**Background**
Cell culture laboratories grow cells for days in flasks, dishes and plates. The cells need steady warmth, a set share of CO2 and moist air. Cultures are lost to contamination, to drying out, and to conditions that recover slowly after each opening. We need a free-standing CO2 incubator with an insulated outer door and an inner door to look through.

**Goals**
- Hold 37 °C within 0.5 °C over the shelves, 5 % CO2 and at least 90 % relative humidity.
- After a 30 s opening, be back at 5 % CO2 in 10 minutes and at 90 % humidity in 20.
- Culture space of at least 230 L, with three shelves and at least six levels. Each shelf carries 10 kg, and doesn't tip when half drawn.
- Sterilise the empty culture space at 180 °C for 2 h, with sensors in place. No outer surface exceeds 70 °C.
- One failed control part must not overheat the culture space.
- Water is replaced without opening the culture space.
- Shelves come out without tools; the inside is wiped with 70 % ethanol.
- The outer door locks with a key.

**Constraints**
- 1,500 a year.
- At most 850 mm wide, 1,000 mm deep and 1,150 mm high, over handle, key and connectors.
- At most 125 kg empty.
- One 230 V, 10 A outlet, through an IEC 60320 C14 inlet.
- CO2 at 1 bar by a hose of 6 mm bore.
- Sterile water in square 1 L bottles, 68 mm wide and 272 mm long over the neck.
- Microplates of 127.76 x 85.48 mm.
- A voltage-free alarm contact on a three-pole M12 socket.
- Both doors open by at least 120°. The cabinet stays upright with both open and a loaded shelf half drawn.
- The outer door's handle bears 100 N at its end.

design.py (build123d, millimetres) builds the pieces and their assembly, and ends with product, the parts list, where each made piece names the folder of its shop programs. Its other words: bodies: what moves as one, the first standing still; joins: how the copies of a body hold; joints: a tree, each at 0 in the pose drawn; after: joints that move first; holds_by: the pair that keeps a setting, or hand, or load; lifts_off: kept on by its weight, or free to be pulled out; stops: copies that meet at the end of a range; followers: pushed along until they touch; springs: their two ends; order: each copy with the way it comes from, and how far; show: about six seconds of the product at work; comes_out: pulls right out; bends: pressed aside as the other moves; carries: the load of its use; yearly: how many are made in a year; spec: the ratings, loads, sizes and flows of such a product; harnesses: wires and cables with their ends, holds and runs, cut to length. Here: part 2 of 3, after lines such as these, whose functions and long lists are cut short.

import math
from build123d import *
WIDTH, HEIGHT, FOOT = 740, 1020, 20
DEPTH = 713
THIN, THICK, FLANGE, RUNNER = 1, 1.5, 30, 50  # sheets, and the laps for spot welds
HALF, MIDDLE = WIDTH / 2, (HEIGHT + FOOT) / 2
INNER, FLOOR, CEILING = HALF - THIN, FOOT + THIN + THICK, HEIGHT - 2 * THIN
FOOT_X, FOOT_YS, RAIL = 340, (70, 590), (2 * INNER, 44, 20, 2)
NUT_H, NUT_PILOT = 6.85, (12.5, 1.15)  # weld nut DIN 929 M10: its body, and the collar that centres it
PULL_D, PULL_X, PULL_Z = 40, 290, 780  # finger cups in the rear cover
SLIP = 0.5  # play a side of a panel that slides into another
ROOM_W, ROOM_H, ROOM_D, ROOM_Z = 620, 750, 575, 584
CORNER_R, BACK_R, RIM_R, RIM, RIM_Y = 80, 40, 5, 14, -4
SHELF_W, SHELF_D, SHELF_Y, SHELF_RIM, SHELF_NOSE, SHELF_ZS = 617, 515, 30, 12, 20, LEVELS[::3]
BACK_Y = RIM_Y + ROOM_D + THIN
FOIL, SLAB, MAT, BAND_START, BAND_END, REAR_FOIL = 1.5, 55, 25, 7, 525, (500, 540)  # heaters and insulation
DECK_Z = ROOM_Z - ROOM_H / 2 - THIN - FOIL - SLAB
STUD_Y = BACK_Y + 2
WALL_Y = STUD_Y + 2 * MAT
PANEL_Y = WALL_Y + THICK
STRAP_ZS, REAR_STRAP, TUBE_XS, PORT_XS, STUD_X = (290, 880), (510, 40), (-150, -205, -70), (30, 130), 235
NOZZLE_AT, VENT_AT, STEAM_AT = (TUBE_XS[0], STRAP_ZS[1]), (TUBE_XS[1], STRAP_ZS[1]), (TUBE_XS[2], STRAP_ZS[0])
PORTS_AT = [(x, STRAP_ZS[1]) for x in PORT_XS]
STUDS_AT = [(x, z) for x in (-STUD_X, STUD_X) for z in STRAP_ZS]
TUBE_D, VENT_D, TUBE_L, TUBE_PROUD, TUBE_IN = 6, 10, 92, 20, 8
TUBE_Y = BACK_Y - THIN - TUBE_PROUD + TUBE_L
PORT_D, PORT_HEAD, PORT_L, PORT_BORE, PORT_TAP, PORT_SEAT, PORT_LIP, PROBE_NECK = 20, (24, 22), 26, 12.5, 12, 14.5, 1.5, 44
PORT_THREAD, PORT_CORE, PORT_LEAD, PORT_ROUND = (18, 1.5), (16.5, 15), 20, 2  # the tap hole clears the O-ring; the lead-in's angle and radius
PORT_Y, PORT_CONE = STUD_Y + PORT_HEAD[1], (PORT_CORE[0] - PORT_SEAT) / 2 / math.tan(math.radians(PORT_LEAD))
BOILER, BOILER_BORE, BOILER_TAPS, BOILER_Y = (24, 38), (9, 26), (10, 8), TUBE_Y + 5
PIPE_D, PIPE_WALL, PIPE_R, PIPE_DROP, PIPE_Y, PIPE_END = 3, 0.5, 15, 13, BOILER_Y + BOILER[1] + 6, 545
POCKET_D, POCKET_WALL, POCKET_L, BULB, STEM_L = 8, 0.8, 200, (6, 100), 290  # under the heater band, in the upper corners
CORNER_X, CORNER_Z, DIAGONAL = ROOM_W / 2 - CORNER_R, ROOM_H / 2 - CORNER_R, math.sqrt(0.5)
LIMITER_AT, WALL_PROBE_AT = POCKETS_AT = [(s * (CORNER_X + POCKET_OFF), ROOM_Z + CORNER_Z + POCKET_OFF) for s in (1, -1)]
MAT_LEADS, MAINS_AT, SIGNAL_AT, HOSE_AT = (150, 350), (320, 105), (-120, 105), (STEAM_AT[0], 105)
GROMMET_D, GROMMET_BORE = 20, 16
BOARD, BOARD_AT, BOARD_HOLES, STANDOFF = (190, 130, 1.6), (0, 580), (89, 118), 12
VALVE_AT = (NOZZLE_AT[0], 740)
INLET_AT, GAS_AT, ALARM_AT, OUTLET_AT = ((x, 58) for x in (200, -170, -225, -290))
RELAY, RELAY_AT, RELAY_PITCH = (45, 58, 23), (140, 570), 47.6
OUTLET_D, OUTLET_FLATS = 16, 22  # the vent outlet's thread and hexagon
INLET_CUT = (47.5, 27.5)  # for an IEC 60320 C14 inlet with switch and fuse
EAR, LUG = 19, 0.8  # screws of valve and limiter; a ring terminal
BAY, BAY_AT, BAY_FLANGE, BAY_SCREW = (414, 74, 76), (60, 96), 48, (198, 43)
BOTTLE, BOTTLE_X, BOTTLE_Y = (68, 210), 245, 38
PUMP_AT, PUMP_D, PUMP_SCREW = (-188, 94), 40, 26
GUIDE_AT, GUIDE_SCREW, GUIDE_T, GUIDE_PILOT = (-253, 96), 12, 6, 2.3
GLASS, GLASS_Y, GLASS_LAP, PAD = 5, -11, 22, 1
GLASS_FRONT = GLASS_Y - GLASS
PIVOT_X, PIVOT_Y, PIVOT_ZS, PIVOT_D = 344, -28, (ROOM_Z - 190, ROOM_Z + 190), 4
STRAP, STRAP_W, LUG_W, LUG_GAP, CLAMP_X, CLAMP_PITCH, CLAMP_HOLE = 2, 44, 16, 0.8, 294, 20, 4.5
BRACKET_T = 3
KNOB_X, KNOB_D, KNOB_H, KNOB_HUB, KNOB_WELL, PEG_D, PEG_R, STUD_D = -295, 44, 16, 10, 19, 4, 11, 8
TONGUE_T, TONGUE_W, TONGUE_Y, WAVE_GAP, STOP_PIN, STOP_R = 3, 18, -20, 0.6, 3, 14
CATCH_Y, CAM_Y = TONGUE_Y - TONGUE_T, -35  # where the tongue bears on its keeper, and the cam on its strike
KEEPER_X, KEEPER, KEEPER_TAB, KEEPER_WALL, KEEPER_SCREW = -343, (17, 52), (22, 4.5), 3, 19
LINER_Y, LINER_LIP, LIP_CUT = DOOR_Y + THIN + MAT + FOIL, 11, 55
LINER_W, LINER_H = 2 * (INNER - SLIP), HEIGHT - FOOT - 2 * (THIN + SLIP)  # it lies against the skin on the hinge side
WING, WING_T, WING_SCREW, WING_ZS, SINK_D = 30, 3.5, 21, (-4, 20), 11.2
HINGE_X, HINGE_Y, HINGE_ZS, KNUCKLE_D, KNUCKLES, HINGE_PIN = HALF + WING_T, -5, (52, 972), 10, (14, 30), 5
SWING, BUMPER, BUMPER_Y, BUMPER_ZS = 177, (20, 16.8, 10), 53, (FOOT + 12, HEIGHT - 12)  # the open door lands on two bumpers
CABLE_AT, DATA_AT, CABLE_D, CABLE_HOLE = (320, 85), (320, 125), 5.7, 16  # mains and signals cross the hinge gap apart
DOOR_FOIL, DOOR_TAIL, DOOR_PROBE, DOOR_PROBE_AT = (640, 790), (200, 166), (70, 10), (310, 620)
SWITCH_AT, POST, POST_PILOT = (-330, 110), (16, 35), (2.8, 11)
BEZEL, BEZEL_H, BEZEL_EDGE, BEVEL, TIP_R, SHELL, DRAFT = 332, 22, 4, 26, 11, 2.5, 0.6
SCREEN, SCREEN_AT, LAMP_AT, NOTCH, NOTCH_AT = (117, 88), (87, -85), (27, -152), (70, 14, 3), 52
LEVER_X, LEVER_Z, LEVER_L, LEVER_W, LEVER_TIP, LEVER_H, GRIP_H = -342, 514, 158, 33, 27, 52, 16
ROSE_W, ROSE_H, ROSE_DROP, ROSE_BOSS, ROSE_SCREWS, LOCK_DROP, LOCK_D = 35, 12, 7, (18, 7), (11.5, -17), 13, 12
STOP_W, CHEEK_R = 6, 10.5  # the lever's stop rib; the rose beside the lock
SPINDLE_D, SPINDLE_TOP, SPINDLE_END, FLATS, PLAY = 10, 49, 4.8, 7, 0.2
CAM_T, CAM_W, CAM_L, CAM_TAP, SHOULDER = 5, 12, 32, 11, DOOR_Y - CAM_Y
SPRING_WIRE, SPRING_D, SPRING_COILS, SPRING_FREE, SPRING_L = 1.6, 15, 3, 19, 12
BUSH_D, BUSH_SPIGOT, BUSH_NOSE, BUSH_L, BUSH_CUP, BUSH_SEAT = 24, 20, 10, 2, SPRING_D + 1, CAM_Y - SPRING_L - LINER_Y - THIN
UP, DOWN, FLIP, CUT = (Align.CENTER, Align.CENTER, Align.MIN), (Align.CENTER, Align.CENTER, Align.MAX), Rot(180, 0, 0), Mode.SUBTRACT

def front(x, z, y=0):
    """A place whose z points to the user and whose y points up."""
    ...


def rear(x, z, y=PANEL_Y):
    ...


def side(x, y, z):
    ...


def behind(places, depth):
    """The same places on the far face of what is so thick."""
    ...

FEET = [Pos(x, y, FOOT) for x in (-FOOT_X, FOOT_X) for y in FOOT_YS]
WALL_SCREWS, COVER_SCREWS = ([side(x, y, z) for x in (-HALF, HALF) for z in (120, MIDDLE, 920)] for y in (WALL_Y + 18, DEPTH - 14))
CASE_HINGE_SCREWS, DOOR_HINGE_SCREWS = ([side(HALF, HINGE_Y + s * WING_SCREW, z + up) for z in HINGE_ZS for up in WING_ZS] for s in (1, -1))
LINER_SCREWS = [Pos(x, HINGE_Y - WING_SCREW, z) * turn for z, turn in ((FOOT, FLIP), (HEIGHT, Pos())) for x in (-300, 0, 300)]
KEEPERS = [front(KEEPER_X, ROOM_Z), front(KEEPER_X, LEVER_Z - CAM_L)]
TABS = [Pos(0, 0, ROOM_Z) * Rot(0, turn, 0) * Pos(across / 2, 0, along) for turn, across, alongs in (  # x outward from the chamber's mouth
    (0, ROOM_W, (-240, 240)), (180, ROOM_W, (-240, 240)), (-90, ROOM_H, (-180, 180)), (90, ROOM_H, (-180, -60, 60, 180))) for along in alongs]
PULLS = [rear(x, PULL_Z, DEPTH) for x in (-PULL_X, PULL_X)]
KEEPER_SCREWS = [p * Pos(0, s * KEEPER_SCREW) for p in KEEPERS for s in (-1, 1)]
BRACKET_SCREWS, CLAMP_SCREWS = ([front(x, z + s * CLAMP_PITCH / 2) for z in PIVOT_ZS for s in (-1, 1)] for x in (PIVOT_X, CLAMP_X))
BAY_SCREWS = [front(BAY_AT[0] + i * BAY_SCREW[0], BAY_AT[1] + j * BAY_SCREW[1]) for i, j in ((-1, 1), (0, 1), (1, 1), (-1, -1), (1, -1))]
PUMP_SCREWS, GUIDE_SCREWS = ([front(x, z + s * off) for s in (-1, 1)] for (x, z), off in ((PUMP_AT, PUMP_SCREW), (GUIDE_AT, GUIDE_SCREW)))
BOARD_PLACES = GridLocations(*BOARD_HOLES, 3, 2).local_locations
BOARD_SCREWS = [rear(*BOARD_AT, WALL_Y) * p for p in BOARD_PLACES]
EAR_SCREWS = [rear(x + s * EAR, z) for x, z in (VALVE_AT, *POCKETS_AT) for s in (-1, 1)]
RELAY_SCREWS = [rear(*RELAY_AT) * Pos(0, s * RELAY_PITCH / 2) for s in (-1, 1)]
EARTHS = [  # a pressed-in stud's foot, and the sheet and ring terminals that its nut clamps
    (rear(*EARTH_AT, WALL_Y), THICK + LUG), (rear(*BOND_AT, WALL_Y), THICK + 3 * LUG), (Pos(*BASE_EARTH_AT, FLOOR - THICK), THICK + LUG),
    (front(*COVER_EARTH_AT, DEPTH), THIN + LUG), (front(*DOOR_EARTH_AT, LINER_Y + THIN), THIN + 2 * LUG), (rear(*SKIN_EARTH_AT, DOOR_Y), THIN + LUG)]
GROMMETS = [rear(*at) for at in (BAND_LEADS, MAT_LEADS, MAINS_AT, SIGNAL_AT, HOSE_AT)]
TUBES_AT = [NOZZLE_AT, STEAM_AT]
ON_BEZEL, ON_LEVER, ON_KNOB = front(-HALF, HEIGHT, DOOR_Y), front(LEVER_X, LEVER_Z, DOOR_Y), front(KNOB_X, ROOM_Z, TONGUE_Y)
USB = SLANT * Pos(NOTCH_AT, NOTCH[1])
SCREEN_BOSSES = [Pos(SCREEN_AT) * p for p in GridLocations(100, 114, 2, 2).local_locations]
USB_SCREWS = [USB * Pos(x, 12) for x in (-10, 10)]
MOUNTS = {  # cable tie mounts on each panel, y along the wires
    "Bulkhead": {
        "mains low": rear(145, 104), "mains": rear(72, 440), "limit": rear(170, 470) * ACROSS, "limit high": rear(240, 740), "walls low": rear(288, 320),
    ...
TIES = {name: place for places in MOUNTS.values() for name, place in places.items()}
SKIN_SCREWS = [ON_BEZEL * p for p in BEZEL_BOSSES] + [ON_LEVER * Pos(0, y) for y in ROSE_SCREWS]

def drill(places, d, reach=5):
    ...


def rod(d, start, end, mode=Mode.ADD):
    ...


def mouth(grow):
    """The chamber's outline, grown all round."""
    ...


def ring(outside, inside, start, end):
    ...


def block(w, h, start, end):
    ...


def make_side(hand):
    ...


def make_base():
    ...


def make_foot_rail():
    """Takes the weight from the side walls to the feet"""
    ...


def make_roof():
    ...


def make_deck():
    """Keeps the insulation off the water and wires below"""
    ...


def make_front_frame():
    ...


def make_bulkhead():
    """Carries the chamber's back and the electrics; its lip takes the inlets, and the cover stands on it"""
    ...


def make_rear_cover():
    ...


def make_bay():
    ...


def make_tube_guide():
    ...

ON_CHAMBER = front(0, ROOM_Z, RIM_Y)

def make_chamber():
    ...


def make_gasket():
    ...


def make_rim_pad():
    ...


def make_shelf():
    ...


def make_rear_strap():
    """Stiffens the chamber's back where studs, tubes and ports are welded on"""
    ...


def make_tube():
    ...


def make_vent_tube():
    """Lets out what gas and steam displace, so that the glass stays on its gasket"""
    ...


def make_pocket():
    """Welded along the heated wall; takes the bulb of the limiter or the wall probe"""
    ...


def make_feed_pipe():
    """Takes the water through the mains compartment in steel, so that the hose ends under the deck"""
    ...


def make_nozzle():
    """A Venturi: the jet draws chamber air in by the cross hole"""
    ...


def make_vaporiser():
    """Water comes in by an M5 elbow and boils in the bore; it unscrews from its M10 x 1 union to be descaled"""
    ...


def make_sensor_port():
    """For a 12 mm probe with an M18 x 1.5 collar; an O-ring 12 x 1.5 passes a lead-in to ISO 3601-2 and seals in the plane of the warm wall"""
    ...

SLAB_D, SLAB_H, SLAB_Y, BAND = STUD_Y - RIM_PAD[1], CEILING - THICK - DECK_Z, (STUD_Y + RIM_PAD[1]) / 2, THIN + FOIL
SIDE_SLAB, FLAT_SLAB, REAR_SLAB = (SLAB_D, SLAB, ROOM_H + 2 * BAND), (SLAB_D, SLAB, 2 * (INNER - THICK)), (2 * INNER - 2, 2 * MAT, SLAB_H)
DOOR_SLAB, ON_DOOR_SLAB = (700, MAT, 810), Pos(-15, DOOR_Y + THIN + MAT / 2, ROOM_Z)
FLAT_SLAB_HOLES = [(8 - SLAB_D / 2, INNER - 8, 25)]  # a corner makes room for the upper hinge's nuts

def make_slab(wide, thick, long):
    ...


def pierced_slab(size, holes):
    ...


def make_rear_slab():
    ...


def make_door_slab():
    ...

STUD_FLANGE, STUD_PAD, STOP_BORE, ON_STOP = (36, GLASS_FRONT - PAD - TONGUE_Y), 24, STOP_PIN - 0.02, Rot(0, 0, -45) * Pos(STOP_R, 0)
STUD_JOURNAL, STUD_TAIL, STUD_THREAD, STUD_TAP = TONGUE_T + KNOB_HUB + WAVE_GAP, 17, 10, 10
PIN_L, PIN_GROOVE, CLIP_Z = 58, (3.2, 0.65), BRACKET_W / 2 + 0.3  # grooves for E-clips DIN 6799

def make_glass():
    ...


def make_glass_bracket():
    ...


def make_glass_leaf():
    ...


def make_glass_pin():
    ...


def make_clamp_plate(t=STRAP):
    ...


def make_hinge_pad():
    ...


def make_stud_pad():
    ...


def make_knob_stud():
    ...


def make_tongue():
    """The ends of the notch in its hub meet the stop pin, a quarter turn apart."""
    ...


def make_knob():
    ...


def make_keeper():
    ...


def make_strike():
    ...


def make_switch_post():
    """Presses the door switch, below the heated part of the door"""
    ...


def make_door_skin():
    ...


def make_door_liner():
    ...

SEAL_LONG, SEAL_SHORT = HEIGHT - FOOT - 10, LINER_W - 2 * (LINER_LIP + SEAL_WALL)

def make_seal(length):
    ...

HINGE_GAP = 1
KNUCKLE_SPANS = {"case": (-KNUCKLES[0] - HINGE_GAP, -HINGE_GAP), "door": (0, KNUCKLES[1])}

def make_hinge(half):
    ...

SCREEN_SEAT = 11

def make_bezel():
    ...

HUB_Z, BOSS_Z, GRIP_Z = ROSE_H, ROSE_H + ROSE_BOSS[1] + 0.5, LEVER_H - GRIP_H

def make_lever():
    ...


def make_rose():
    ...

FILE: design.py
def make_spindle():
    """Knurled where the lever is moulded on; two flats and an M5 hole for the cam"""
    with BuildPart() as part:
        rod(SPINDLE_D, SHOULDER - SPINDLE_END, SPINDLE_TOP)
        with Locations((0, 0, SHOULDER)), GridLocations(FLATS + 4, 0, 2, 1):
            Box(4, SPINDLE_D, SPINDLE_END, align=DOWN, mode=CUT)
        with Locations((0, 0, SHOULDER - SPINDLE_END)):
            rod(5, 0, CAM_TAP, CUT)
            rod(4.2, 0, CAM_TAP + 3, CUT)
    return part.part


def make_lever_spring():
    """A coil, drawn as its envelope; it presses the lever on the rose, so that it stays where it is left"""
    return ring(SPRING_D, SPRING_D - 2 * SPRING_WIRE, 0, SPRING_L)


def make_bush():
    with BuildPart() as part:
        rod(BUSH_D, 0, BUSH_L)
        rod(BUSH_SPIGOT, -BUSH_NOSE, 0)
        rod(SPINDLE_D + PLAY, -BUSH_NOSE, BUSH_L, CUT)
        rod(BUSH_CUP, BUSH_SEAT, BUSH_L, CUT)
    return part.part


def make_cam():
    with BuildPart() as part:
        with BuildSketch():
            Circle(SPINDLE_D)
            with Locations((0, -CAM_L / 2)):
                SlotCenterToCenter(CAM_L, CAM_W, rotation=90)
        extrude(amount=CAM_T)
        with BuildSketch():
            Circle((SPINDLE_D + PLAY) / 2)
            Rectangle(FLATS + PLAY, 2 * SPINDLE_D, mode=Mode.INTERSECT)
        extrude(amount=CAM_T, mode=CUT)
    return part.part


def make_board():
    with BuildPart() as part:
        with BuildSketch():
            Rectangle(*BOARD[:2])
            with Locations(*BOARD_PLACES):
                Circle(1.6, mode=CUT)
        extrude(amount=BOARD[2])
    return part.part


# Bought parts: standard ones to their sizes

def stack(*rods, bore=0):
    """A round part from (diameter, from z, to z)."""
    with BuildPart(mode=Mode.PRIVATE) as part:
        for one in rods:
            rod(*one)
        if bore:
            rod(bore, -200, 200, CUT)
    return part.part


def make_screw(d, length, head, high, socket=0):
    """A pan head with a cross recess, or a button head with a hexagon socket."""
    with BuildPart() as part:
        rod(head, 0, high)
        fillet(part.edges().group_by(Axis.Z)[-1], 0.7 * high)
        rod(d, -length, 0)
        with BuildSketch(Plane.XY.offset(high)):
            if socket:
                RegularPolygon(socket / 2, 6, major_radius=False)
            else:
                Rectangle(d, d / 5)
                Rectangle(d / 5, d)
        extrude(amount=-0.6 * high, mode=CUT)
    return part.part


def make_sunk_screw(d, length):
    with BuildPart() as part:
        rod(d, -length, 0)
        Cone(d / 2, SINK_D / 2, (SINK_D - d) / 2, align=DOWN)
        with BuildSketch():
            RegularPolygon(1.5, 6, major_radius=False)
        extrude(amount=-2, mode=CUT)
    return part.part


def make_nut(d, flats, high, dome=0):
    with BuildPart() as part:
        with BuildSketch():
            RegularPolygon(flats / 2, 6, major_radius=False)
        extrude(amount=high)
        if dome:
            rod(0.94 * flats, high, dome)
            fillet(part.edges().group_by(Axis.Z)[-1], 0.45 * flats)
        rod(d, 0, 0.6 * dome or high, CUT)
    return part.part


def make_clip():
    with BuildPart() as part:
        add(ring(7, 3.2, 0, 0.6))
        Box(4, 2.7, 2, align=(Align.MIN, Align.CENTER, Align.CENTER), mode=CUT)
    return part.part


def make_wave_washer():
    """Drawn as a dish that reaches 0.3 into the knob which it presses"""
    with BuildPart() as part:
        with BuildSketch(Plane.XZ):
            Polygon((4.2, 0), (4.2, -0.3), (8, -WAVE_GAP - 0.3), (8, -WAVE_GAP), align=None)
        revolve(axis=Axis.Z)
    return part.part


def make_probe(reach):
    with BuildPart() as part:
        add(stack((12, -PORT_L - reach, 0), (14, PORT_LIP + 2 - PORT_L, 0), (PORT_THREAD[0], 3 - PORT_TAP, 0), (22, 0, PROBE_NECK), (26, PROBE_NECK, PROBE_NECK + 34)))
        fillet(part.edges().sort_by(Axis.Z)[0], 2)
        add(Pos(0, 0, PROBE_NECK) * make_nut(12, 27, 6))
    return part.part


def eared(w, h, deep):
    """A unit with two ears for screws."""
    with BuildPart(mode=Mode.PRIVATE) as part:
        add(block(w, h, 0, deep))
        add(block(2 * EAR + 10, 12, 0, 2))
        drill([Pos(s * EAR, 0) for s in (-1, 1)], 3.8)
    return part.part


def stemmed(*head):
    """A unit that senses with the bulb at the end of its stem."""
    return eared(*head) + stack((4, -STEM_L, 0), (BULB[0], -STEM_L, BULB[1] - STEM_L))


def make_steam_union():
    with BuildPart() as part:
        add([Pos(0, 0, -17) * make_nut(4, 14, 11), Pos(0, 0, -5) * make_nut(4, 14, 5), ring(10, 4, -17, BOILER_TAPS[0] - 2)])
        rod(TUBE_D - 0.1, -17, TUBE_Y - BOILER_Y, CUT)
    return part.part


def make_water_elbow():
    with BuildPart() as part:
        add([block(10, 10, 0, 11), stack((5, 2 - BOILER_TAPS[1], 0))])
        rod(2, -BOILER_TAPS[1], 7.5, CUT)
        with Locations(Pos(0, 0, PIPE_Y - BOILER_Y - BOILER[1]) * Rot(90, 0, 0)):
            rod(8, 4, PIPE_DROP + 5)
            rod(2, 0, PIPE_DROP, CUT)
            rod(PIPE_D - 0.1, PIPE_DROP, PIPE_DROP + 5, CUT)
    return part.part


def make_relay():
    with BuildPart() as part:
        add(block(*RELAY[:2], 0, RELAY[2]))
        with GridLocations(0, RELAY_PITCH, 1, 2):
            rod(4.5, 0, 2, CUT)
            rod(9, 2, RELAY[2], CUT)
    return part.part


def make_valve():
    with BuildPart() as part:
        add(eared(24, 30, 24))
        rod(22, 24, 52)
        with Locations(Pos(0, 0, 14) * Rot(90, 0, 0)):
            Cylinder(6, 50)
            Cylinder(2, 50, mode=CUT)
    return part.part


def make_filter(d):
    """With push-in ports for a tube and a hose that are d across."""
    with BuildPart() as part:
        add(stack((d + 6, -12, 23 + d / 2), (50, 2, 12)))
        with Locations(Pos(0, 0, 20) * Rot(90, 0, 0)):
            rod(d + 5, 0, 16)
            rod(d - 2, 0, 16, CUT)
        rod(d - 0.15, -12, 0, CUT)
        rod(d - 1, 0, 20 + d / 2, CUT)
    return part.part


def panel_fitting(d, flats, bore):
    return make_nut(bore, flats, 4) + ring(d, bore, -16, 0)


def make_vent_outlet():
    """Inside, a push-in port for a 10 x 8 hose."""
    return panel_fitting(OUTLET_D, OUTLET_FLATS, VENT_D - 2)


def make_gas_inlet():
    """Inside, a push-in port for a 6 x 4 hose; outside, a barb for a hose of 6 bore."""
    with BuildPart() as part:
        add(panel_fitting(12, 17, 4))
        rod(6, 4, 22)
        with Locations(*[(0, 0, z) for z in (10, 14, 18)]):
            Cone(3.5, 3, 4, align=UP)
        rod(4, 0, 22, CUT)
    return part.part


def make_alarm_socket():
    """M12, three poles."""
    with BuildPart() as part:
        add(make_nut(4, 17, 4))
        rod(12, -16, 14)
        with PolarLocations(2.5, 3):
            rod(1.2, 6, 14, CUT)
    return part.part


def make_mains_inlet():
    """IEC 60320 C14: pins 4 x 2, 14 apart, earth 4 off and longer."""
    with BuildPart() as part:
        add(block(*INLET_CUT, -24, 0) + block(INLET_CUT[0] + 8, INLET_CUT[1] + 4, 0, 3))
        add(Pos(17, 0) * block(10, 19, 3, 7) + block(30, INLET_CUT[1] + 1, -THICK - 2, -THICK))
        add(Pos(-10, 0) * block(24.5, 16.5, -14, 3), mode=CUT)
        add([Pos(-10 + x, y) * block(2, 4, -14, top) for x, y, top in ((-7, -2, -2), (7, -2, -2), (0, 2, 1))])
    return part.part


def make_wall_heater():
    """Wrapped over the two pockets; its aluminium carrier spreads the heat across the hollows of the ledges."""
    with BuildPart() as part:
        with BuildSketch():
            for foil, mode in ((FOIL, Mode.ADD), (0, CUT)):
                add(mouth(THIN + foil), mode=mode)
                for s in (1, -1):
                    with Locations(Pos(s * CORNER_X, CORNER_Z) * Rot(0, 0, 90 - 45 * s) * Pos(CORNER_R + THIN, 0)):
                        SlotCenterToCenter(POCKET_D, POCKET_D + 2 * foil, mode=mode)
        extrude(amount=BAND_START - BAND_END)
    return part.part


def make_door_heater():
    """With a tail for its thermostat and tabs, and a notch for the door probe."""
    with BuildPart() as part:
        add(block(*DOOR_FOIL, 0, FOIL))
        add(Pos(DOOR_TAIL[0], DOOR_TAIL[1] - ROOM_Z) * (block(36, 16, 0, 10) + Pos(0, 16) * block(36, 32, 0, FOIL)))
        add(Pos(DOOR_PROBE_AT[0], DOOR_PROBE_AT[1] - ROOM_Z) * block(DOOR_PROBE[0] + 12, DOOR_PROBE[1] + 12, 0, FOIL), mode=CUT)
    return part.part


def make_bottle():
    """A square 1 L bottle, along z from its foot."""
    wide, long = BOTTLE
    with BuildPart() as part:
        with BuildSketch():
            RectangleRounded(wide, wide, 10)
        extrude(amount=long)
        fillet(part.edges().group_by(Axis.Z)[0], 6)
        with BuildSketch(Plane.XY.offset(long)):
            RectangleRounded(wide, wide, 10)
        with BuildSketch(Plane.XY.offset(long + 26)):
            RectangleRounded(30, 30, 14)
        loft()
        add(stack((28, long, long + 62), (42, long + 38, long + 41), (34, long + 41, long + 56)))
        rod(5, long + 36, long + 62, CUT)
    return part.part


SPIKE = Pos(BOTTLE_X - BOTTLE[1] - 62, BOTTLE_Y, BAY_AT[1] - BAY[1] / 2 + THIN + BOTTLE[0] / 2)
LUER_AT, LUER_WAY = Vector(-78, -22, -8), Vector(-0.8, -0.5, -0.33).normalized()


def make_spike():
    """Spike, tube and luer joint."""
    with BuildPart() as part:
        with Locations(Rot(0, -90, 0)):
            add(stack((5, -24, 0), (10, 0, 12), (28, 12, 14), (7, 14, 36)))
        with BuildLine() as tube:
            Spline((-34, 0, 0), LUER_AT, tangents=((-1, 0, 0), LUER_WAY))
        with BuildSketch(Plane.YZ.offset(-34)):
            Circle(2)
        sweep(path=tube.line)
        add(Plane(LUER_AT, z_dir=LUER_WAY) * stack((6, -2, 36), (10.5, 4, 18), (12, 18, 21)))
    return part.part


def make_pump_drive():
    with BuildPart() as part:
        with BuildSketch(Plane.XY.offset(-THICK)):
            SlotOverall(2 * PUMP_SCREW + 12, 16, rotation=90)
            Circle(PUMP_D / 2 + 3)
        extrude(amount=-6)
        add(stack((PUMP_D, -THICK, 4), (25, -52, -THICK), (4, 4, 14)))
        drill([Pos(0, s * PUMP_SCREW) for s in (-1, 1)], 2.3, 8)
    return part.part


def make_pump_cassette():
    with BuildPart() as part:
        with BuildSketch(Plane.XY.offset(4)):
            Circle(PUMP_D / 2 - 3)
            with Locations((-14, 0)):
                RectangleRounded(22, 26, 3)
        extrude(amount=18)
        fillet(part.edges().group_by(Axis.Z)[-1], 2)
        with PolarLocations(8, 3):
            rod(5, 20, 22, CUT)
        rod(4, 4, 14, CUT)
    return part.part


def make_screen():
    under = BEZEL_H - SHELL
    with BuildPart() as part:
        add(Pos(SCREEN_AT) * block(SCREEN[0] + 16, SCREEN[1] + 13, 5, under))
        add(Pos(SCREEN_AT) * block(SCREEN[0] - 1, SCREEN[1] - 1, under, BEZEL_H - 0.5))
        add([p * block(10, 14, SCREEN_SEAT - 1.5, SCREEN_SEAT) for p in SCREEN_BOSSES])
        drill(SCREEN_BOSSES, 3.2, SCREEN_SEAT)
    return part.part


def make_usb():
    """USB type A, 12.5 x 5.1."""
    with BuildPart() as part:
        add(Pos(0, 13) * block(28, 16, 0, 10) + Pos(0, 3) * block(14.4, 5, 0, 10.3))
        add(Pos(0, 4.5) * block(12.5, 9, 4.4, 9.5), mode=CUT)
        add(Pos(0, 5) * block(11, 8, 7, 8.8))
        drill([USB.inverse() * p for p in USB_SCREWS], 2.3, 9.5)
    return part.part


def make_lock_plug():
    """With its key. Half a turn brings the stub's round side into the rose's scallop."""
    with BuildPart() as part:
        add(stack((8, BOSS_Z - 0.2, LEVER_H + 2.5), (LOCK_D - 1, ROSE_H + 0.7, BOSS_Z - 0.2)))
        add(Pos(0, LOCK_DROP - CHEEK_R + 4.5) * block(LOCK_D, 10, 0, BOSS_Z - 0.2), mode=CUT)
        with BuildSketch(Plane.YZ), Locations((0, LEVER_H + 17)):
            RectangleRounded(24, 20, 8)
            Rectangle(7, 30)
            with Locations((0, 4)):
                Circle(2.5, mode=CUT)
            with Locations((0, 10)):
                Rectangle(24, 10, align=(Align.CENTER, Align.MIN), mode=CUT)
        extrude(amount=1.1, both=True)
    return part.part


PLUNGER = -LINER_Y - THIN - POST[1]

if __name__ == "__main__":
    tap42, tap35, tap29 = (make_screw(*s) for s in ((4.2, 9.5, 8, 3.4), (3.5, 9.5, 6.6, 2.9), (2.9, 9.5, 5.5, 2.4)))
    m3, m4, m4_long, m5 = make_screw(3, 6, 5.6, 2.4), make_screw(4, 8, 7.6, 2.2, 2.5), make_screw(4, 16, 7.6, 2.2, 2.5), make_screw(5, 10, 9.5, 2.75, 3)
    clinch4, clinch5 = stack((7.9, 0, 2), (5.4, -0.9, 0), bore=4), stack((8.7, 0, 2), (6.4, -0.9, 0), bore=5)
    grommet = stack((GROMMET_D, -THICK, 0), (GROMMET_D + 4, 0, 2), (GROMMET_D + 1.2, -THICK - 2, -THICK), bore=GROMMET_BORE)
    shelf, side_slab, flat_slab, tube, port = make_shelf(), make_slab(*SIDE_SLAB), pierced_slab(FLAT_SLAB, FLAT_SLAB_HOLES), make_tube(), make_sensor_port()
    rim_pad, case_hinge, door_hinge, long_seal, short_seal = make_rim_pad(), make_hinge("case"), make_hinge("door"), make_seal(SEAL_LONG), make_seal(SEAL_SHORT)
    bracket, leaf, pad, stud_pad = make_glass_bracket(), make_glass_leaf(), make_hinge_pad(), make_stud_pad()
    tube_end = TUBE_Y - TUBE_L
    on_lock = ON_LEVER * Pos(0, -LOCK_DROP)
    assembly = Compound(children=[
        Pos() * make_base(),  # Base
        Pos() * make_side(-1),  # Left side
        Pos() * make_side(1),  # Right side
        Pos() * make_roof(),  # Roof
        Pos() * make_deck(),  # Deck
        Pos() * make_front_frame(),  # Front frame
        Pos() * make_bulkhead(),  # Bulkhead
        Pos() * make_rear_cover(),  # Rear cover
        *[Pos(0, y, FLOOR) * make_foot_rail() for y in FOOT_YS],  # Foot rail
        *[p * Pos(0, 0, FLOOR - FOOT + RAIL[3]) * (make_nut(10, 17, NUT_H) + ring(NUT_PILOT[0], 10, -NUT_PILOT[1], 0)) for p in FEET],  # Weld nut
        *[p * stack((40, -FOOT, -10), (16, -10, -7), (10, -7, 24)) for p in FEET],  # Foot
        *[p * FLIP * make_nut(10, 16, 5) for p in FEET],  # Lock nut
        *[p * tap42 for p in WALL_SCREWS],  # Panel screw
        *[p * m4 for p in COVER_SCREWS],  # Cover screw
        *[p * clinch4 for p in behind(COVER_SCREWS, 2 * THIN + SLIP)],  # Cover nut
        *[p * (stack((PULL_D, -16, 0), (PULL_D + 6, 0, 1.5), (PULL_D + 1, -THIN - 2, -THIN)) - stack((PULL_D - 3, -14.5, 1.5))) for p in PULLS],  # Finger cup
        *[p * clinch4 for p in behind(KEEPER_SCREWS + BRACKET_SCREWS, THICK)],  # Frame nut
        *[p * clinch5 for p in behind(CASE_HINGE_SCREWS, THIN + THICK) + behind(DOOR_HINGE_SCREWS, 2 * THIN)],  # Hinge nut
        *[p * grommet for p in GROMMETS + [front(*CABLE_AT), front(*DATA_AT)]],  # Grommet
        ON_CHAMBER * make_chamber(),  # Chamber
        *[front(0, z, STUD_Y) * make_rear_strap() for z in STRAP_ZS],  # Rear strap
        front(0, ROOM_Z) * make_gasket(),  # Gasket
        *[p * rim_pad for p in TABS],  # Rim pad
        *[front(*at, BAND_END) * make_pocket() for at in POCKETS_AT],  # Pocket
        *[rear(*at, tube_end) * tube for at in TUBES_AT],  # Tube
        rear(*VENT_AT, tube_end) * make_vent_tube(),  # Vent tube
        front(*NOZZLE_AT, tube_end + TUBE_IN) * make_nozzle(),  # Nozzle
        rear(*STEAM_AT, BOILER_Y) * make_steam_union(),  # Steam union
        rear(*STEAM_AT, BOILER_Y) * make_vaporiser(),  # Vaporiser
        rear(*STEAM_AT, BOILER_Y) * ring(BOILER[0] + 7, BOILER[0], 4, BOILER[1] - 4),  # Vaporiser heater
        rear(*STEAM_AT, BOILER_Y + BOILER[1]) * make_water_elbow(),  # Water elbow
        Pos(STEAM_AT[0], PIPE_Y, STEAM_AT[1] - PIPE_DROP) * make_feed_pipe(),  # Feed pipe
        front(*HOSE_AT, PIPE_END) * (Pos(0, 0, -5) * make_nut(2, 8, 24) - stack((PIPE_D - 0.1, -5, 0))),  # Hose union
        *[rear(*at, PORT_Y - PORT_L) * port for at in PORTS_AT],  # Sensor port
        *[rear(*at, PORT_Y - PORT_L + PORT_LIP + 0.75) * Torus(6.75, 0.75) for at in PORTS_AT],  # O-ring
        rear(*PORTS_AT[0], PORT_Y) * make_probe(25),  # CO2 sensor
        rear(*PORTS_AT[1], PORT_Y) * make_probe(45),  # Climate probe
        *[rear(*at, STUD_Y) * stack((6, 0, 60)) for at in STUDS_AT],  # Weld stud
        *[rear(*at, STUD_Y) * ring(16, 8, 0, WALL_Y - STUD_Y) for at in STUDS_AT],  # Spacer
        *[rear(*at) * ring(18, 6.4, 0, 1.4) for at in STUDS_AT],  # Chamber washer
        *[rear(*at, PANEL_Y + 1.4) * make_nut(6, 10, 5.2) for at in STUDS_AT],  # Chamber nut
        front(0, ROOM_Z, BAND_START) * make_wall_heater(),  # Wall heater
        rear(0, ROOM_Z, BACK_Y) * block(*REAR_FOIL, 0, FOIL),  # Rear heater
        *[Pos(s * (ROOM_W / 2 + BAND + SLAB / 2), SLAB_Y, ROOM_Z) * Rot(0, 0, 90) * side_slab for s in (-1, 1)],  # Side slab
        *[Pos(0, SLAB_Y, ROOM_Z + s * (ROOM_H / 2 + BAND + SLAB / 2)) * Rot(0, 90, 90) * flat_slab for s in (-1, 1)],  # Flat slab
        Pos(0, WALL_Y - MAT, DECK_Z + SLAB_H / 2) * make_rear_slab(),  # Rear slab
        *[Pos(0, SHELF_Y, z) * shelf for z in SHELF_ZS],  # Shelf
        rear(*NOZZLE_AT, TUBE_Y) * make_filter(TUBE_D),  # Filter
        rear(*VENT_AT, TUBE_Y) * make_filter(VENT_D),  # Vent filter
        rear(*VALVE_AT) * make_valve(),  # Gas valve
        rear(*LIMITER_AT) * stemmed(28, 40, 24),  # Limiter
        rear(*WALL_PROBE_AT) * stemmed(16, 16, 14),  # Wall probe
        rear(*RELAY_AT) * make_relay(),  # Heater relay
        *[p * Pos(0, 0, 2) * tap35 for p in EAR_SCREWS + RELAY_SCREWS],  # Ear screw
        rear(*GAS_AT, DEPTH) * make_gas_inlet(),  # Gas inlet
        rear(*OUTLET_AT, DEPTH) * make_vent_outlet(),  # Vent outlet
        rear(*ALARM_AT, DEPTH) * make_alarm_socket(),  # Alarm socket
        *[front(*at, DEPTH - THICK) * make_nut(12, 18, 6) for at in (GAS_AT, ALARM_AT)],  # Inlet nut
        front(*OUTLET_AT, DEPTH - THICK) * make_nut(OUTLET_D, 24, 8),  # Outlet nut
        rear(*INLET_AT, DEPTH) * make_mains_inlet(),  # Mains inlet
        *[p * ring(4.2, 3, 0, STANDOFF) for p in BOARD_SCREWS],  # Standoff
        rear(*BOARD_AT, WALL_Y + STANDOFF) * make_board(),  # Control board
        *[p * Pos(0, 0, STANDOFF + BOARD[2]) * m3 for p in BOARD_SCREWS],  # Board screw
        *[p * stack((4, 0, 12)) for p, _ in EARTHS],  # Earth stud
        *[p * Pos(0, 0, z) * ring(8, 4.3, 0, 0.5) for p, z in EARTHS],  # Toothed washer
        *[p * Pos(0, 0, z + 0.5) * make_nut(4, 7, 3.2) for p, z in EARTHS],  # Earth nut
        *[p * (block(19, 19, 0, 1.5) + block(10, 8, 1.5, 5) - block(10, 4, 1.5, 3.2)) for p in TIES.values()],  # Tie mount
        front(*BAY_AT, BAY[2]) * make_bay(),  # Bottle bay
        *[p * Pos(0, 0, THIN) * tap29 for p in BAY_SCREWS],  # Bay screw
        SPIKE * Pos(BOTTLE[1] + 62, 0) * Rot(0, -90, 0) * make_bottle(),  # Bottle
        SPIKE * make_spike(),  # Spike set
        front(*PUMP_AT) * make_pump_drive(),  # Pump drive
        front(*PUMP_AT) * make_pump_cassette(),  # Pump cassette
        rear(*GUIDE_AT, THICK) * make_tube_guide(),  # Tube guide
        *[p * tap29 for p in PUMP_SCREWS + GUIDE_SCREWS],  # Pump screw
        front(*SWITCH_AT) * (stack((12, -20, 0), (15, 0, 2), (12.8, -THICK - 1.5, -THICK)) - stack((6.2, -12, 2))),  # Door switch
        front(*SWITCH_AT) * stack((6, -8, PLUNGER)),  # Switch plunger
        KEEPERS[0] * make_keeper(),  # Keeper
        KEEPERS[1] * make_strike(),  # Strike
        *[p * Pos(0, 0, KEEPER_WALL) * m4 for p in KEEPER_SCREWS],  # Keeper screw
        *[front(PIVOT_X, z) * bracket for z in PIVOT_ZS],  # Glass bracket
        *[p * Pos(0, 0, BRACKET_T) * m4 for p in BRACKET_SCREWS],  # Bracket screw
        *[Pos(PIVOT_X, PIVOT_Y, z) * make_glass_pin() for z in PIVOT_ZS],  # Glass pin
        *[Pos(PIVOT_X, PIVOT_Y, z) * end * Pos(0, 0, CLIP_Z) * make_clip() for z in PIVOT_ZS for end in (Pos(), FLIP)],  # E-clip
        front(0, ROOM_Z, GLASS_Y) * make_glass(),  # Glass door
        *[front(PIVOT_X, z) * leaf for z in PIVOT_ZS],  # Glass leaf
        *[front(CLAMP_X, z, y) * pad for y in (GLASS_FRONT, GLASS_Y + PAD) for z in PIVOT_ZS],  # Hinge pad
        *[p * Pos(0, 0, PAD + STRAP - GLASS_FRONT) * m4_long for p in CLAMP_SCREWS],  # Clamp screw
        *[p * ring(6, 4, 0, GLASS) for p in behind(CLAMP_SCREWS, GLASS_FRONT)],  # Clamp sleeve
        *[rear(CLAMP_X, z, GLASS_Y + PAD) * make_clamp_plate() for z in PIVOT_ZS],  # Clamp plate
        *[p * ring(9, 4.3, 0, 0.8) for p in behind(CLAMP_SCREWS, GLASS_Y + PAD + STRAP)],  # Clamp washer
        *[p * make_nut(4, 7, 3.2, 8) for p in behind(CLAMP_SCREWS, GLASS_Y + PAD + STRAP + 0.8)],  # Cap nut
        *[Pos(PIVOT_X, PIVOT_Y, z - STRAP_W / 2) * ring(9, 4.3, -LUG_GAP, 0) for z in PIVOT_ZS],  # Leaf washer
        ON_KNOB * make_knob_stud(),  # Knob stud
        ON_KNOB * ON_STOP * Pos(0, 0, -STUD_FLANGE[1]) * stack((STOP_PIN, 0, 6)),  # Stop pin
        *[front(KNOB_X, ROOM_Z, y) * stud_pad for y in (GLASS_FRONT, GLASS_Y + PAD)],  # Stud pad
        front(KNOB_X, ROOM_Z, GLASS_Y) * ring(10, STUD_D, 0, GLASS),  # Stud sleeve
        rear(KNOB_X, ROOM_Z, GLASS_Y + PAD) * ring(24, 8.4, 0, 2),  # Stud washer
        rear(KNOB_X, ROOM_Z, GLASS_Y + PAD + 2) * make_nut(8, 13, 6.4, 16),  # Stud nut
        ON_KNOB * make_tongue(),  # Tongue
        ON_KNOB * make_knob(),  # Knob
        ON_KNOB * Pos(0, 0, STUD_JOURNAL) * make_wave_washer(),  # Knob wave washer
        ON_KNOB * Pos(0, 0, STUD_JOURNAL) * ring(15, 5.3, 0, 1.2),  # Knob washer
        ON_KNOB * Pos(0, 0, STUD_JOURNAL + 1.2) * m5,  # Knob screw
        *[side(HINGE_X, HINGE_Y, z) * case_hinge for z in HINGE_ZS],  # Case hinge
        *[side(HINGE_X, HINGE_Y, z) * door_hinge for z in HINGE_ZS],  # Door hinge
        *[p * Pos(0, 0, WING_T) * make_sunk_screw(5, 10) for p in CASE_HINGE_SCREWS + DOOR_HINGE_SCREWS],  # Hinge screw
        *[Pos(HINGE_X, HINGE_Y, z + KNUCKLE_SPANS["case"][0]) * stack((HINGE_PIN, 0, 35)) for z in HINGE_ZS],  # Hinge pin
        *[Pos(HINGE_X, HINGE_Y, z - HINGE_GAP) * ring(10, 5.3, 0, HINGE_GAP) for z in HINGE_ZS],  # Thrust washer
        *[side(HALF, BUMPER_Y, z) * FLIP * Cone(BUMPER[1] / 2, BUMPER[0] / 2, BUMPER[2], align=DOWN) for z in BUMPER_ZS],  # Bumper
        Pos() * make_door_skin(),  # Door skin
        Pos() * make_door_liner(),  # Door liner
        *[p * m4 for p in LINER_SCREWS],  # Liner screw
        *[p * clinch4 for p in behind(LINER_SCREWS, 2 * THIN + SLIP)],  # Liner nut
        ON_DOOR_SLAB * make_door_slab(),  # Door slab
        front(0, ROOM_Z, LINER_Y) * make_door_heater(),  # Door heater
        front(*DOOR_PROBE_AT, LINER_Y) * block(*DOOR_PROBE, 0, FOIL),  # Door probe
        *[rear(*at, LINER_Y) * stack((CABLE_HOLE, 0, THIN), (CABLE_HOLE + 3, THIN, 4), (CABLE_HOLE + 1, -3, 0), bore=CABLE_D - 0.2) for at in (CABLE_AT, DATA_AT)],  # Cable bush
        rear(KEEPER_X, LEVER_Z - CAM_L, LINER_Y) * stack((5, 0, THIN), (12, THIN, 4), (6, -3, 0)),  # Door buffer
        rear(*SWITCH_AT, LINER_Y + THIN) * make_switch_post(),  # Switch post
        front(*SWITCH_AT, LINER_Y) * tap35,  # Post screw
        *[Pos(SLIP, 0, MIDDLE) * Rot(0, a, 0) * Pos(LINER_W / 2 - LINER_LIP, 0) * long_seal for a in (0, 180)],  # Long seal
        *[Pos(SLIP, 0, MIDDLE) * Rot(0, a, 0) * Pos(LINER_H / 2 - LINER_LIP, 0) * short_seal for a in (90, -90)],  # Short seal

        ON_BEZEL * make_bezel(),  # Bezel
        ON_BEZEL * make_screen(),  # Touch controller
        *[ON_BEZEL * p * Pos(0, 0, SCREEN_SEAT - 1.5) * FLIP * tap29 for p in SCREEN_BOSSES],  # Screen screw
        ON_BEZEL * Pos(*LAMP_AT, BEZEL_H - SHELL - 1) * (stack((3.8, 0, 1), (3, 1, 5.1)) + block(3, 0.5, -4, 0)),  # Lamp
        ON_BEZEL * USB * make_usb(),  # USB socket
        *[p * tap29 for p in behind([ON_BEZEL * p for p in USB_SCREWS], THIN)],  # USB screw
        *[p * tap35 for p in behind(SKIN_SCREWS, THIN)],  # Skin screw
        ON_LEVER * make_rose(),  # Rose
        ON_LEVER * make_lever(),  # Lever
        ON_LEVER * make_spindle(),  # Spindle
        on_lock * stack((LOCK_D + 0.1, BOSS_Z, LEVER_H), (15, LEVER_H, LEVER_H + 2), bore=8.1),  # Lock
        on_lock * make_lock_plug(),  # Key
        rear(LEVER_X, LEVER_Z, LINER_Y + THIN) * make_bush(),  # Bush
        front(LEVER_X, LEVER_Z, CAM_Y) * make_lever_spring(),  # Lever spring
        rear(LEVER_X, LEVER_Z, CAM_Y) * make_cam(),  # Cam
        rear(LEVER_X, LEVER_Z, CAM_Y + CAM_T) * ring(16, 5.3, 0, 1.2),  # Cam washer
        rear(LEVER_X, LEVER_Z, CAM_Y + CAM_T + 1.2) * m5,  # Cam screw
    ])


def made(name, material, finish, **more):
    return {name: {"folder": name.lower().replace(" ", "_"), "material": material, "finish": finish, **more}}


def bought(name, what, finish="stainless steel", **more):
    return {name: {"bought": what, "finish": finish, **more}}


def thread(male, d, pitch, start, end):
    return [{"male": male, "d": d, "pitch": pitch, "from": [0, 0, start], "to": [0, 0, end]}]


def of(name, first, last=None):
    """Copies 1 to first, or first to last."""
    return [f"{name}-{k}" for k in (range(first, last + 1) if last else range(1, first + 1))]


def one(*names):
    return [f"{name}-1" for name in names]


def joined(how, firsts, seconds):
    return [[a, seconds[k % len(seconds)], how] for k, a in enumerate(firsts)]


def put(copies, way, travel, **more):
    return {"put": copies, "from": way, "travel": travel, **more}


def mounts(panel):
    return [f"Tie mount-{k}" for k, name in enumerate(TIES, 1) if name in MOUNTS[panel]]


def earthed(k, way):
    return [put([f"{name}-{k}"], way, 15) for name in ("Toothed washer", "Earth nut")]


def group(name, *steps):
    return {"group": name, "steps": list(steps)}


GREY, BLACK, STEEL, WOOL = "#c4c5c4 paint", "#2b2b2c plastic", "stainless steel", "mineral wool (rock wool) board 100 kg/m3"
SHEET, STAINLESS, ACID_PROOF = "steel DC01", "stainless steel 304", "stainless steel 316"
FRONT, BACK, LEFT, RIGHT, ABOVE, BELOW = [0, -1, 0], [0, 1, 0], [-1, 0, 0], [1, 0, 0], [0, 0, 1], [0, 0, -1]

PIECES = [
    *[made(name, SHEET, GREY) for name in ("Base", "Foot rail", "Left side", "Right side", "Roof", "Deck", "Front frame", "Rear cover", "Door skin")],
    made("Bulkhead", "galvanised steel DX51D", "zinc steel"),
    *[made(name, STAINLESS, STEEL) for name in ("Chamber", "Rear strap", "Shelf", "Bottle bay", "Door liner", "Glass bracket", "Glass leaf", "Clamp plate", "Tongue", "Cam",
                                                "Strike", "Pocket")],
    *[made(name, ACID_PROOF, STEEL) for name in ("Tube", "Vent tube", "Nozzle", "Vaporiser", "Feed pipe")],
    made("Sensor port", ACID_PROOF, STEEL, threads=thread(False, *PORT_THREAD, PORT_L, PORT_L - PORT_TAP)),
    *[made(name, "stainless steel 303", STEEL) for name in ("Glass pin", "Knob stud", "Spindle")],
    made("Lever spring", STAINLESS, STEEL),
    made("Bush", "PEEK", "#b8a88a plastic"),
    *[made(name, "acetal (POM)", BLACK) for name in ("Tube guide", "Switch post")],
    *[made(name, WOOL, "#d8c98f felt") for name in ("Side slab", "Flat slab", "Rear slab", "Door slab")],
    *[made(name, "silicone", "#cfd0d0 rubber") for name in ("Gasket", "Long seal", "Short seal", "Hinge pad", "Stud pad", "Rim pad")],  # seals 50, pads 70 Shore A
    made("Glass door", "soda-lime glass", "clear"),
    *[made(name, "PPS-GF40", BLACK) for name in ("Knob", "Keeper")],
    *[made(name, "PA6-GF30", BLACK) for name in ("Lever", "Rose")],
    made("Bezel", "PC-ABS V0", "#a01414 plastic"),
    *[made(name, "zinc", GREY) for name in ("Case hinge", "Door hinge")],
    made("Control board", "FR4", "green"),
    *[bought(name, what) for what, names in {
        "TAPPING 4.2x9.5": ["Panel screw"], "TAPPING 3.5x9.5": ["Ear screw", "Post screw", "Skin screw"],
        "TAPPING 2.9x9.5": ["Bay screw", "Pump screw", "USB screw", "Screen screw"],
        "ISO7045 M3x6": ["Board screw"], "ISO7380 M4x8": ["Keeper screw", "Bracket screw", "Cover screw", "Liner screw"], "ISO7380 M4x16": ["Clamp screw"],
        "ISO7380 M5x10": ["Cam screw", "Knob screw"], "ISO10642 M5x10": ["Hinge screw"], "CLINCH M4": ["Frame nut", "Cover nut"],
        "STANDOFF M3x12": ["Standoff"], "ISO4032 M4": ["Earth nut"], "ISO4032 M6": ["Chamber nut"],
        "ISO4035 M10": ["Lock nut"], "ISO4035 M12x1": ["Inlet nut"], "ISO4035 M16x1": ["Outlet nut"],
        "DIN1587 M4": ["Cap nut"], "DIN1587 M8": ["Stud nut"], "ISO7089 M4": ["Clamp washer"],
        "large washer DIN 9021 M8": ["Stud washer"], "toothed lock washer DIN 6798 A 4.3": ["Toothed washer"],
        "serrated contact washer 6.4 x 18": ["Chamber washer"], "serrated contact washer 5.3 x 16": ["Cam washer"],
        "DIN6799 3.2": ["E-clip"], "ISO2338 5x35": ["Hinge pin"], "ISO2338 3x6": ["Stop pin"], "large washer DIN 9021 M5": ["Knob washer"]}.items() for name in names],
    # age-hardened, so that they clinch in the door's stainless liner
    *[bought(name, what, material="stainless steel 17-4PH") for name, what in (("Liner nut", "CLINCH M4"), ("Hinge nut", "CLINCH M5"), ("Earth stud", "STUD M4x12"))],
    bought("Knob wave washer", "wave spring washer 8.4 x 16 x 0.3, 1.4 high, 60 N at 0.6 high", material="stainless spring steel 301", flexible=True),
    bought("Leaf washer", "PEEK washer 4.3 x 9 x 0.8", "#b8a88a plastic", material="PEEK"),
    bought("Clamp sleeve", "silicone tube 6 x 4, 5 long", "#cfd0d0 rubber", material="silicone"),
    bought("Stud sleeve", "silicone tube 10 x 8, 5 long", "#cfd0d0 rubber", material="silicone"),
    bought("Thrust washer", "NYLON M5", "#8a8a8a plastic"),
    bought("O-ring", "ORING 12x1.5", "#b5452f rubber", material="silicone"),
    bought("Lamp", "LED 3", "#30d030 plastic"),
    bought("Weld nut", "weld nut DIN 929 M10", GREY, material="mild steel S235", threads=thread(False, 10, 1.5, -NUT_PILOT[1], NUT_H)),
    bought("Weld stud", "weld stud ISO 13918 M6 x 60", material=STAINLESS, threads=thread(True, 6, 1, 3, 60)),
    bought("Foot", "levelling foot M10, 40 mm pad", BLACK, material="mild steel S235", grams=55, threads=thread(True, 10, 1.5, -7, 24)),
    bought("Spacer", "steatite tube 16 x 8 x 50", "white ceramic", material="ceramic steatite"),
    bought("Grommet", "open grommet 20 / 16", "black rubber", material="silicone"),
    bought("Cable bush", "split snap-in strain relief bush 16 / 5.5", BLACK, material="PA6"),
    bought("Bumper", "FOOT 20x10", "#8a8a8a rubber"),
    bought("Door buffer", "push-in buffer 12 x 3 for a 5 mm hole", "#cfd0d0 rubber", material="silicone"),
    bought("Finger cup", "snap-in recessed pull, 40 mm", BLACK, material="PA6"),
    bought("Tie mount", "adhesive cable tie mount 19 x 19", "white plastic", material="PA6"),
    bought("Wall heater", "adhesive silicone heater band on 0.2 mm aluminium, 230 V 900 W, wound closer along its front edge", "#b5452f rubber", material="silicone", grams=1300),
    bought("Rear heater", "adhesive foil heater 230 V 200 W with thermostat and thermal fuse", "aluminium", grams=300),
    bought("Door heater", "adhesive foil heater 230 V 200 W with thermostat and thermal fuse", "aluminium", grams=450),
    bought("Vaporiser heater", "clamp-on band heater 230 V 150 W with thermostat and thermal fuse", grams=50),
    bought("Limiter", "stem thermostat with bulb 6 x 100, manual reset thermal cut-out 200 C, 230 V 16 A", "white ceramic", grams=110),
    bought("Wall probe", "stem probe with two separate Pt1000, bears 250 C", grams=80),
    bought("Door probe", "adhesive Pt1000 surface probe, bears 200 C", "#b5452f plastic", grams=5),
    bought("Steam union", "compression fitting, tube 6 to M10 x 1, with seal", material=ACID_PROOF, threads=thread(True, 10, 1, 0, BOILER_TAPS[0] - 2)),
    bought("Water elbow", "swivel compression elbow, tube 3 to M5, with seal", material=ACID_PROOF, threads=thread(True, 5, 0.8, 0, 2 - BOILER_TAPS[1])),
    bought("Hose union", "compression union, tube 3 to hose 4 x 2.4 with clamp nut", material=ACID_PROOF),
    bought("Vent outlet", "bulkhead fitting, push-in 10", material=ACID_PROOF, threads=thread(True, OUTLET_D, 1, 0, -16)),
    bought("Alarm socket", "panel socket M12, 3 poles, for the voltage-free alarm contact, 24 V 1 A", grams=20, threads=thread(True, 12, 1, 0, -16)),
    bought("Heater relay", "panel solid-state relay 230 V 25 A, input 3 to 32 V, finger-safe terminals", BLACK, grams=90),
    bought("CO2 sensor", "infrared CO2 sensor, 0 to 20 %, bears 180 C, 24 V 2 W", grams=140, threads=thread(True, *PORT_THREAD, 0, 2 - PORT_TAP)),
    bought("Climate probe", "humidity and Pt1000 probe, bears 180 C, 24 V 0.5 W", grams=140, threads=thread(True, *PORT_THREAD, 0, 2 - PORT_TAP)),
    bought("Gas valve", "solenoid valve, normally closed, 24 V 2 W, push-in 6", BLACK, grams=110),
    bought("Filter", "disc gas filter 0.2 um, 50 mm, push-in 6", "white plastic", material="PTFE", grams=20),
    bought("Vent filter", "sintered breather filter 100 um, 50 mm, 1 mbar at 15 L/min, push-in 10", "white plastic", material="PTFE", grams=25),
    bought("Gas inlet", "bulkhead fitting, barb 6 to push-in 6", material=ACID_PROOF, threads=thread(True, 12, 1, 0, -16)),
    bought("Mains inlet", "C14 inlet with mains switch, filter and fuse T 10 A, 230 V", BLACK, grams=60),
    bought("Bottle", "square 1 L bottle of sterile water", "clear", material="PP", grams=1060),
    bought("Spike set", "spike with tube and luer joint", "#e6e6e6 plastic", material="PP", grams=8),
    bought("Pump drive", "roller pump gear motor 24 V 2 W", "white plastic", grams=90),
    bought("Pump cassette", "push-on roller pump cassette", "#ecd3a0 plastic", material="PSU", grams=15),
    *[bought(name, "snap-in plunger switch 24 V with return spring", BLACK, grams=g) for name, g in (("Door switch", 4), ("Switch plunger", 0.5))],
    bought("Touch controller", "5.7 inch touch screen controller with data logger, 24 V 5 W", "#7d7f7d plastic", grams=260),
    bought("USB socket", "panel socket USB type A", BLACK, grams=6),
    *[bought(name, "press-in cylinder lock, knurled 12 mm body, with key", "chrome", grams=15) for name in ("Lock", "Key")],  # drawn smooth
]

GLASS_SET = one("Glass door", "Knob stud", "Stop pin", "Stud sleeve", "Stud washer", "Stud nut", "Knob wave washer", "Knob washer", "Knob screw") + of("Glass leaf", 2) + of("Stud pad", 2)
DOOR_SET = one("Door skin", "Door liner", "Door slab", "Door heater", "Door probe", "Door buffer", "Switch post", "Post screw", "Bezel", "Touch controller", "Lamp",
               "USB socket", "Rose", "Bush") + of("Cable bush", 2) + of("Liner nut", 6)
TUBES = of("Tube", 2) + one("Vent tube")
SHELVES = ["lower shelf", "middle shelf", "upper shelf"]

ORDER = [
    group("floor", {"put": one("Base")}, put(["Earth stud-3"], BELOW, 15)),
    group("frame", {"put": one("Front frame")}, put(of("Frame nut", 8), BACK, 6), put(of("Hinge nut", 4), LEFT, 6)),
    group("housing", {"put": ["@floor"]}, put(of("Foot rail", 2), ABOVE, 20), put(of("Weld nut", 4), ABOVE, 30), put(["@frame"], ABOVE, 20), put(one("Roof"), ABOVE, 20),
          put(one("Left side"), LEFT, 80), put(one("Right side"), RIGHT, 80), put(one("Deck"), BACK, 700)),
    {"put": ["@housing"]},
    put(of("Lock nut", 4), BELOW, 10), put(of("Foot", 4), BELOW, 40), *earthed(3, ABOVE),
    put(of("Grommet", 6, 7), FRONT, 10), put(one("Door switch", "Switch plunger"), FRONT, 30), put(mounts("Base"), ABOVE, 30),
    put(one("Pump drive", "Tube guide"), BACK, 20), put(of("Pump screw", 4), FRONT, 15), put(one("Pump cassette"), FRONT, 20),
    put(one("Bottle bay"), FRONT, 90), put(of("Bay screw", 5), FRONT, 15),
    group("chamber", {"put": one("Chamber")}, put(of("Rear strap", 2), BACK, 20), put(of("Weld stud", 4) + of("Sensor port", 2) + TUBES, BACK, 30),
          put(of("Pocket", 2), ABOVE, 20), put(one("Nozzle"), FRONT, 20)),
    group("heated chamber", {"put": ["@chamber"]}, {"put": one("Wall heater"), "in_place": "wound"}, put(one("Rear heater"), BACK, 20),
          put(of("Rim pad", 2), RIGHT, 10), put(of("Rim pad", 3, 4), LEFT, 10), put(of("Rim pad", 5, 6), ABOVE, 10), put(of("Rim pad", 7, 10), BELOW, 10)),
    put(["Flat slab-1"], BACK, 720), put(["@heated chamber"], FRONT, 700),
    put(of("Side slab", 2), BACK, 720), put(["Flat slab-2"], BACK, 720), put(of("Spacer", 4), BACK, 80),
    put(one("Rear slab"), BACK, 160),
    group("panel", {"put": one("Bulkhead")}, put(of("Standoff", 6) + of("Earth stud", 2), FRONT, 20), put(of("Grommet", 5) + mounts("Bulkhead"), BACK, 100),
          put(one("Gas inlet", "Vent outlet", "Alarm socket", "Mains inlet"), BACK, 40), put(of("Inlet nut", 2) + one("Outlet nut"), FRONT, 20),
          put(one("Control board", "Gas valve", "Heater relay"), BACK, 60), put(of("Board screw", 6) + of("Ear screw", 2) + of("Ear screw", 7, 8), BACK, 30)),
    put(["@panel"], BACK, 160), put(of("Chamber washer", 4), BACK, 50), put(of("Chamber nut", 4), BACK, 50),
    put(of("Panel screw", 3), LEFT, 15), put(of("Panel screw", 4, 6), RIGHT, 15), put(one("Gasket"), FRONT, 20),
    put(one("Limiter", "Wall probe"), BACK, 300), put(of("Ear screw", 3, 6), BACK, 30), put(of("O-ring", 2) + one("Filter", "Vent filter"), BACK, 80),
    group("boiler", {"put": one("Vaporiser")}, put(one("Steam union", "Vaporiser heater"), FRONT, 40), put(one("Water elbow"), BACK, 10)),
    group("feed", {"put": one("Feed pipe")}, put(one("Hose union"), FRONT, 10)),
    put(["@boiler"], BACK, 40), {"put": ["@feed"], "path": [[0, 0, -6], [0, 12, 0], [0, 0, 6], [0, 190, 0]]},
    put(one("CO2 sensor", "Climate probe"), BACK, 130), put(of("Shelf", 3), FRONT, 560),
    group("water", {"put": one("Bottle")}, put(one("Spike set"), LEFT, 30)), put(["@water"], FRONT, 100),
    put(of("Glass bracket", 2), FRONT, 10), put(of("Bracket screw", 4), FRONT, 15),
    group("stud", {"put": one("Knob stud")}, put(one("Stop pin"), FRONT, 10)),
    group("glass", {"put": one("Glass door")}, put(of("Clamp sleeve", 4) + one("Stud sleeve"), FRONT, 10),
          put(of("Hinge pad", 2) + ["Stud pad-1"], FRONT, 10), put(of("Glass leaf", 2), FRONT, 25), put(["@stud"], FRONT, 25),
          put(of("Clamp screw", 4), FRONT, 20), put(of("Hinge pad", 3, 4) + ["Stud pad-2"], BACK, 15), put(of("Clamp plate", 2), BACK, 15),
          put(of("Clamp washer", 4) + one("Stud washer"), BACK, 15), put(of("Cap nut", 4) + one("Stud nut"), BACK, 15),
          *[put(one(name), FRONT, 20) for name in ("Tongue", "Knob", "Knob wave washer", "Knob washer", "Knob screw")]),
    put(["@glass"], FRONT, 60), put(of("Leaf washer", 2), FRONT, 20), put(of("Glass pin", 2), ABOVE, 60), put(of("E-clip", 4), LEFT, 8),
    put(one("Keeper", "Strike"), LEFT, 25), put(of("Keeper screw", 4), FRONT, 15),
    *[step for k in (1, 2) for step in (group(f"hinge {k}", {"put": [f"Case hinge-{k}"]}, put([f"Hinge pin-{k}"], ABOVE, 20)), put([f"@hinge {k}"], RIGHT, 10))],
    put(of("Hinge screw", 4) + of("Bumper", 2), RIGHT, 15), put(of("Thrust washer", 2), ABOVE, 25),
    group("display", {"put": one("Bezel")}, put(one("Touch controller", "Lamp"), BACK, 25), put(of("Screen screw", 4), BACK, 12)),
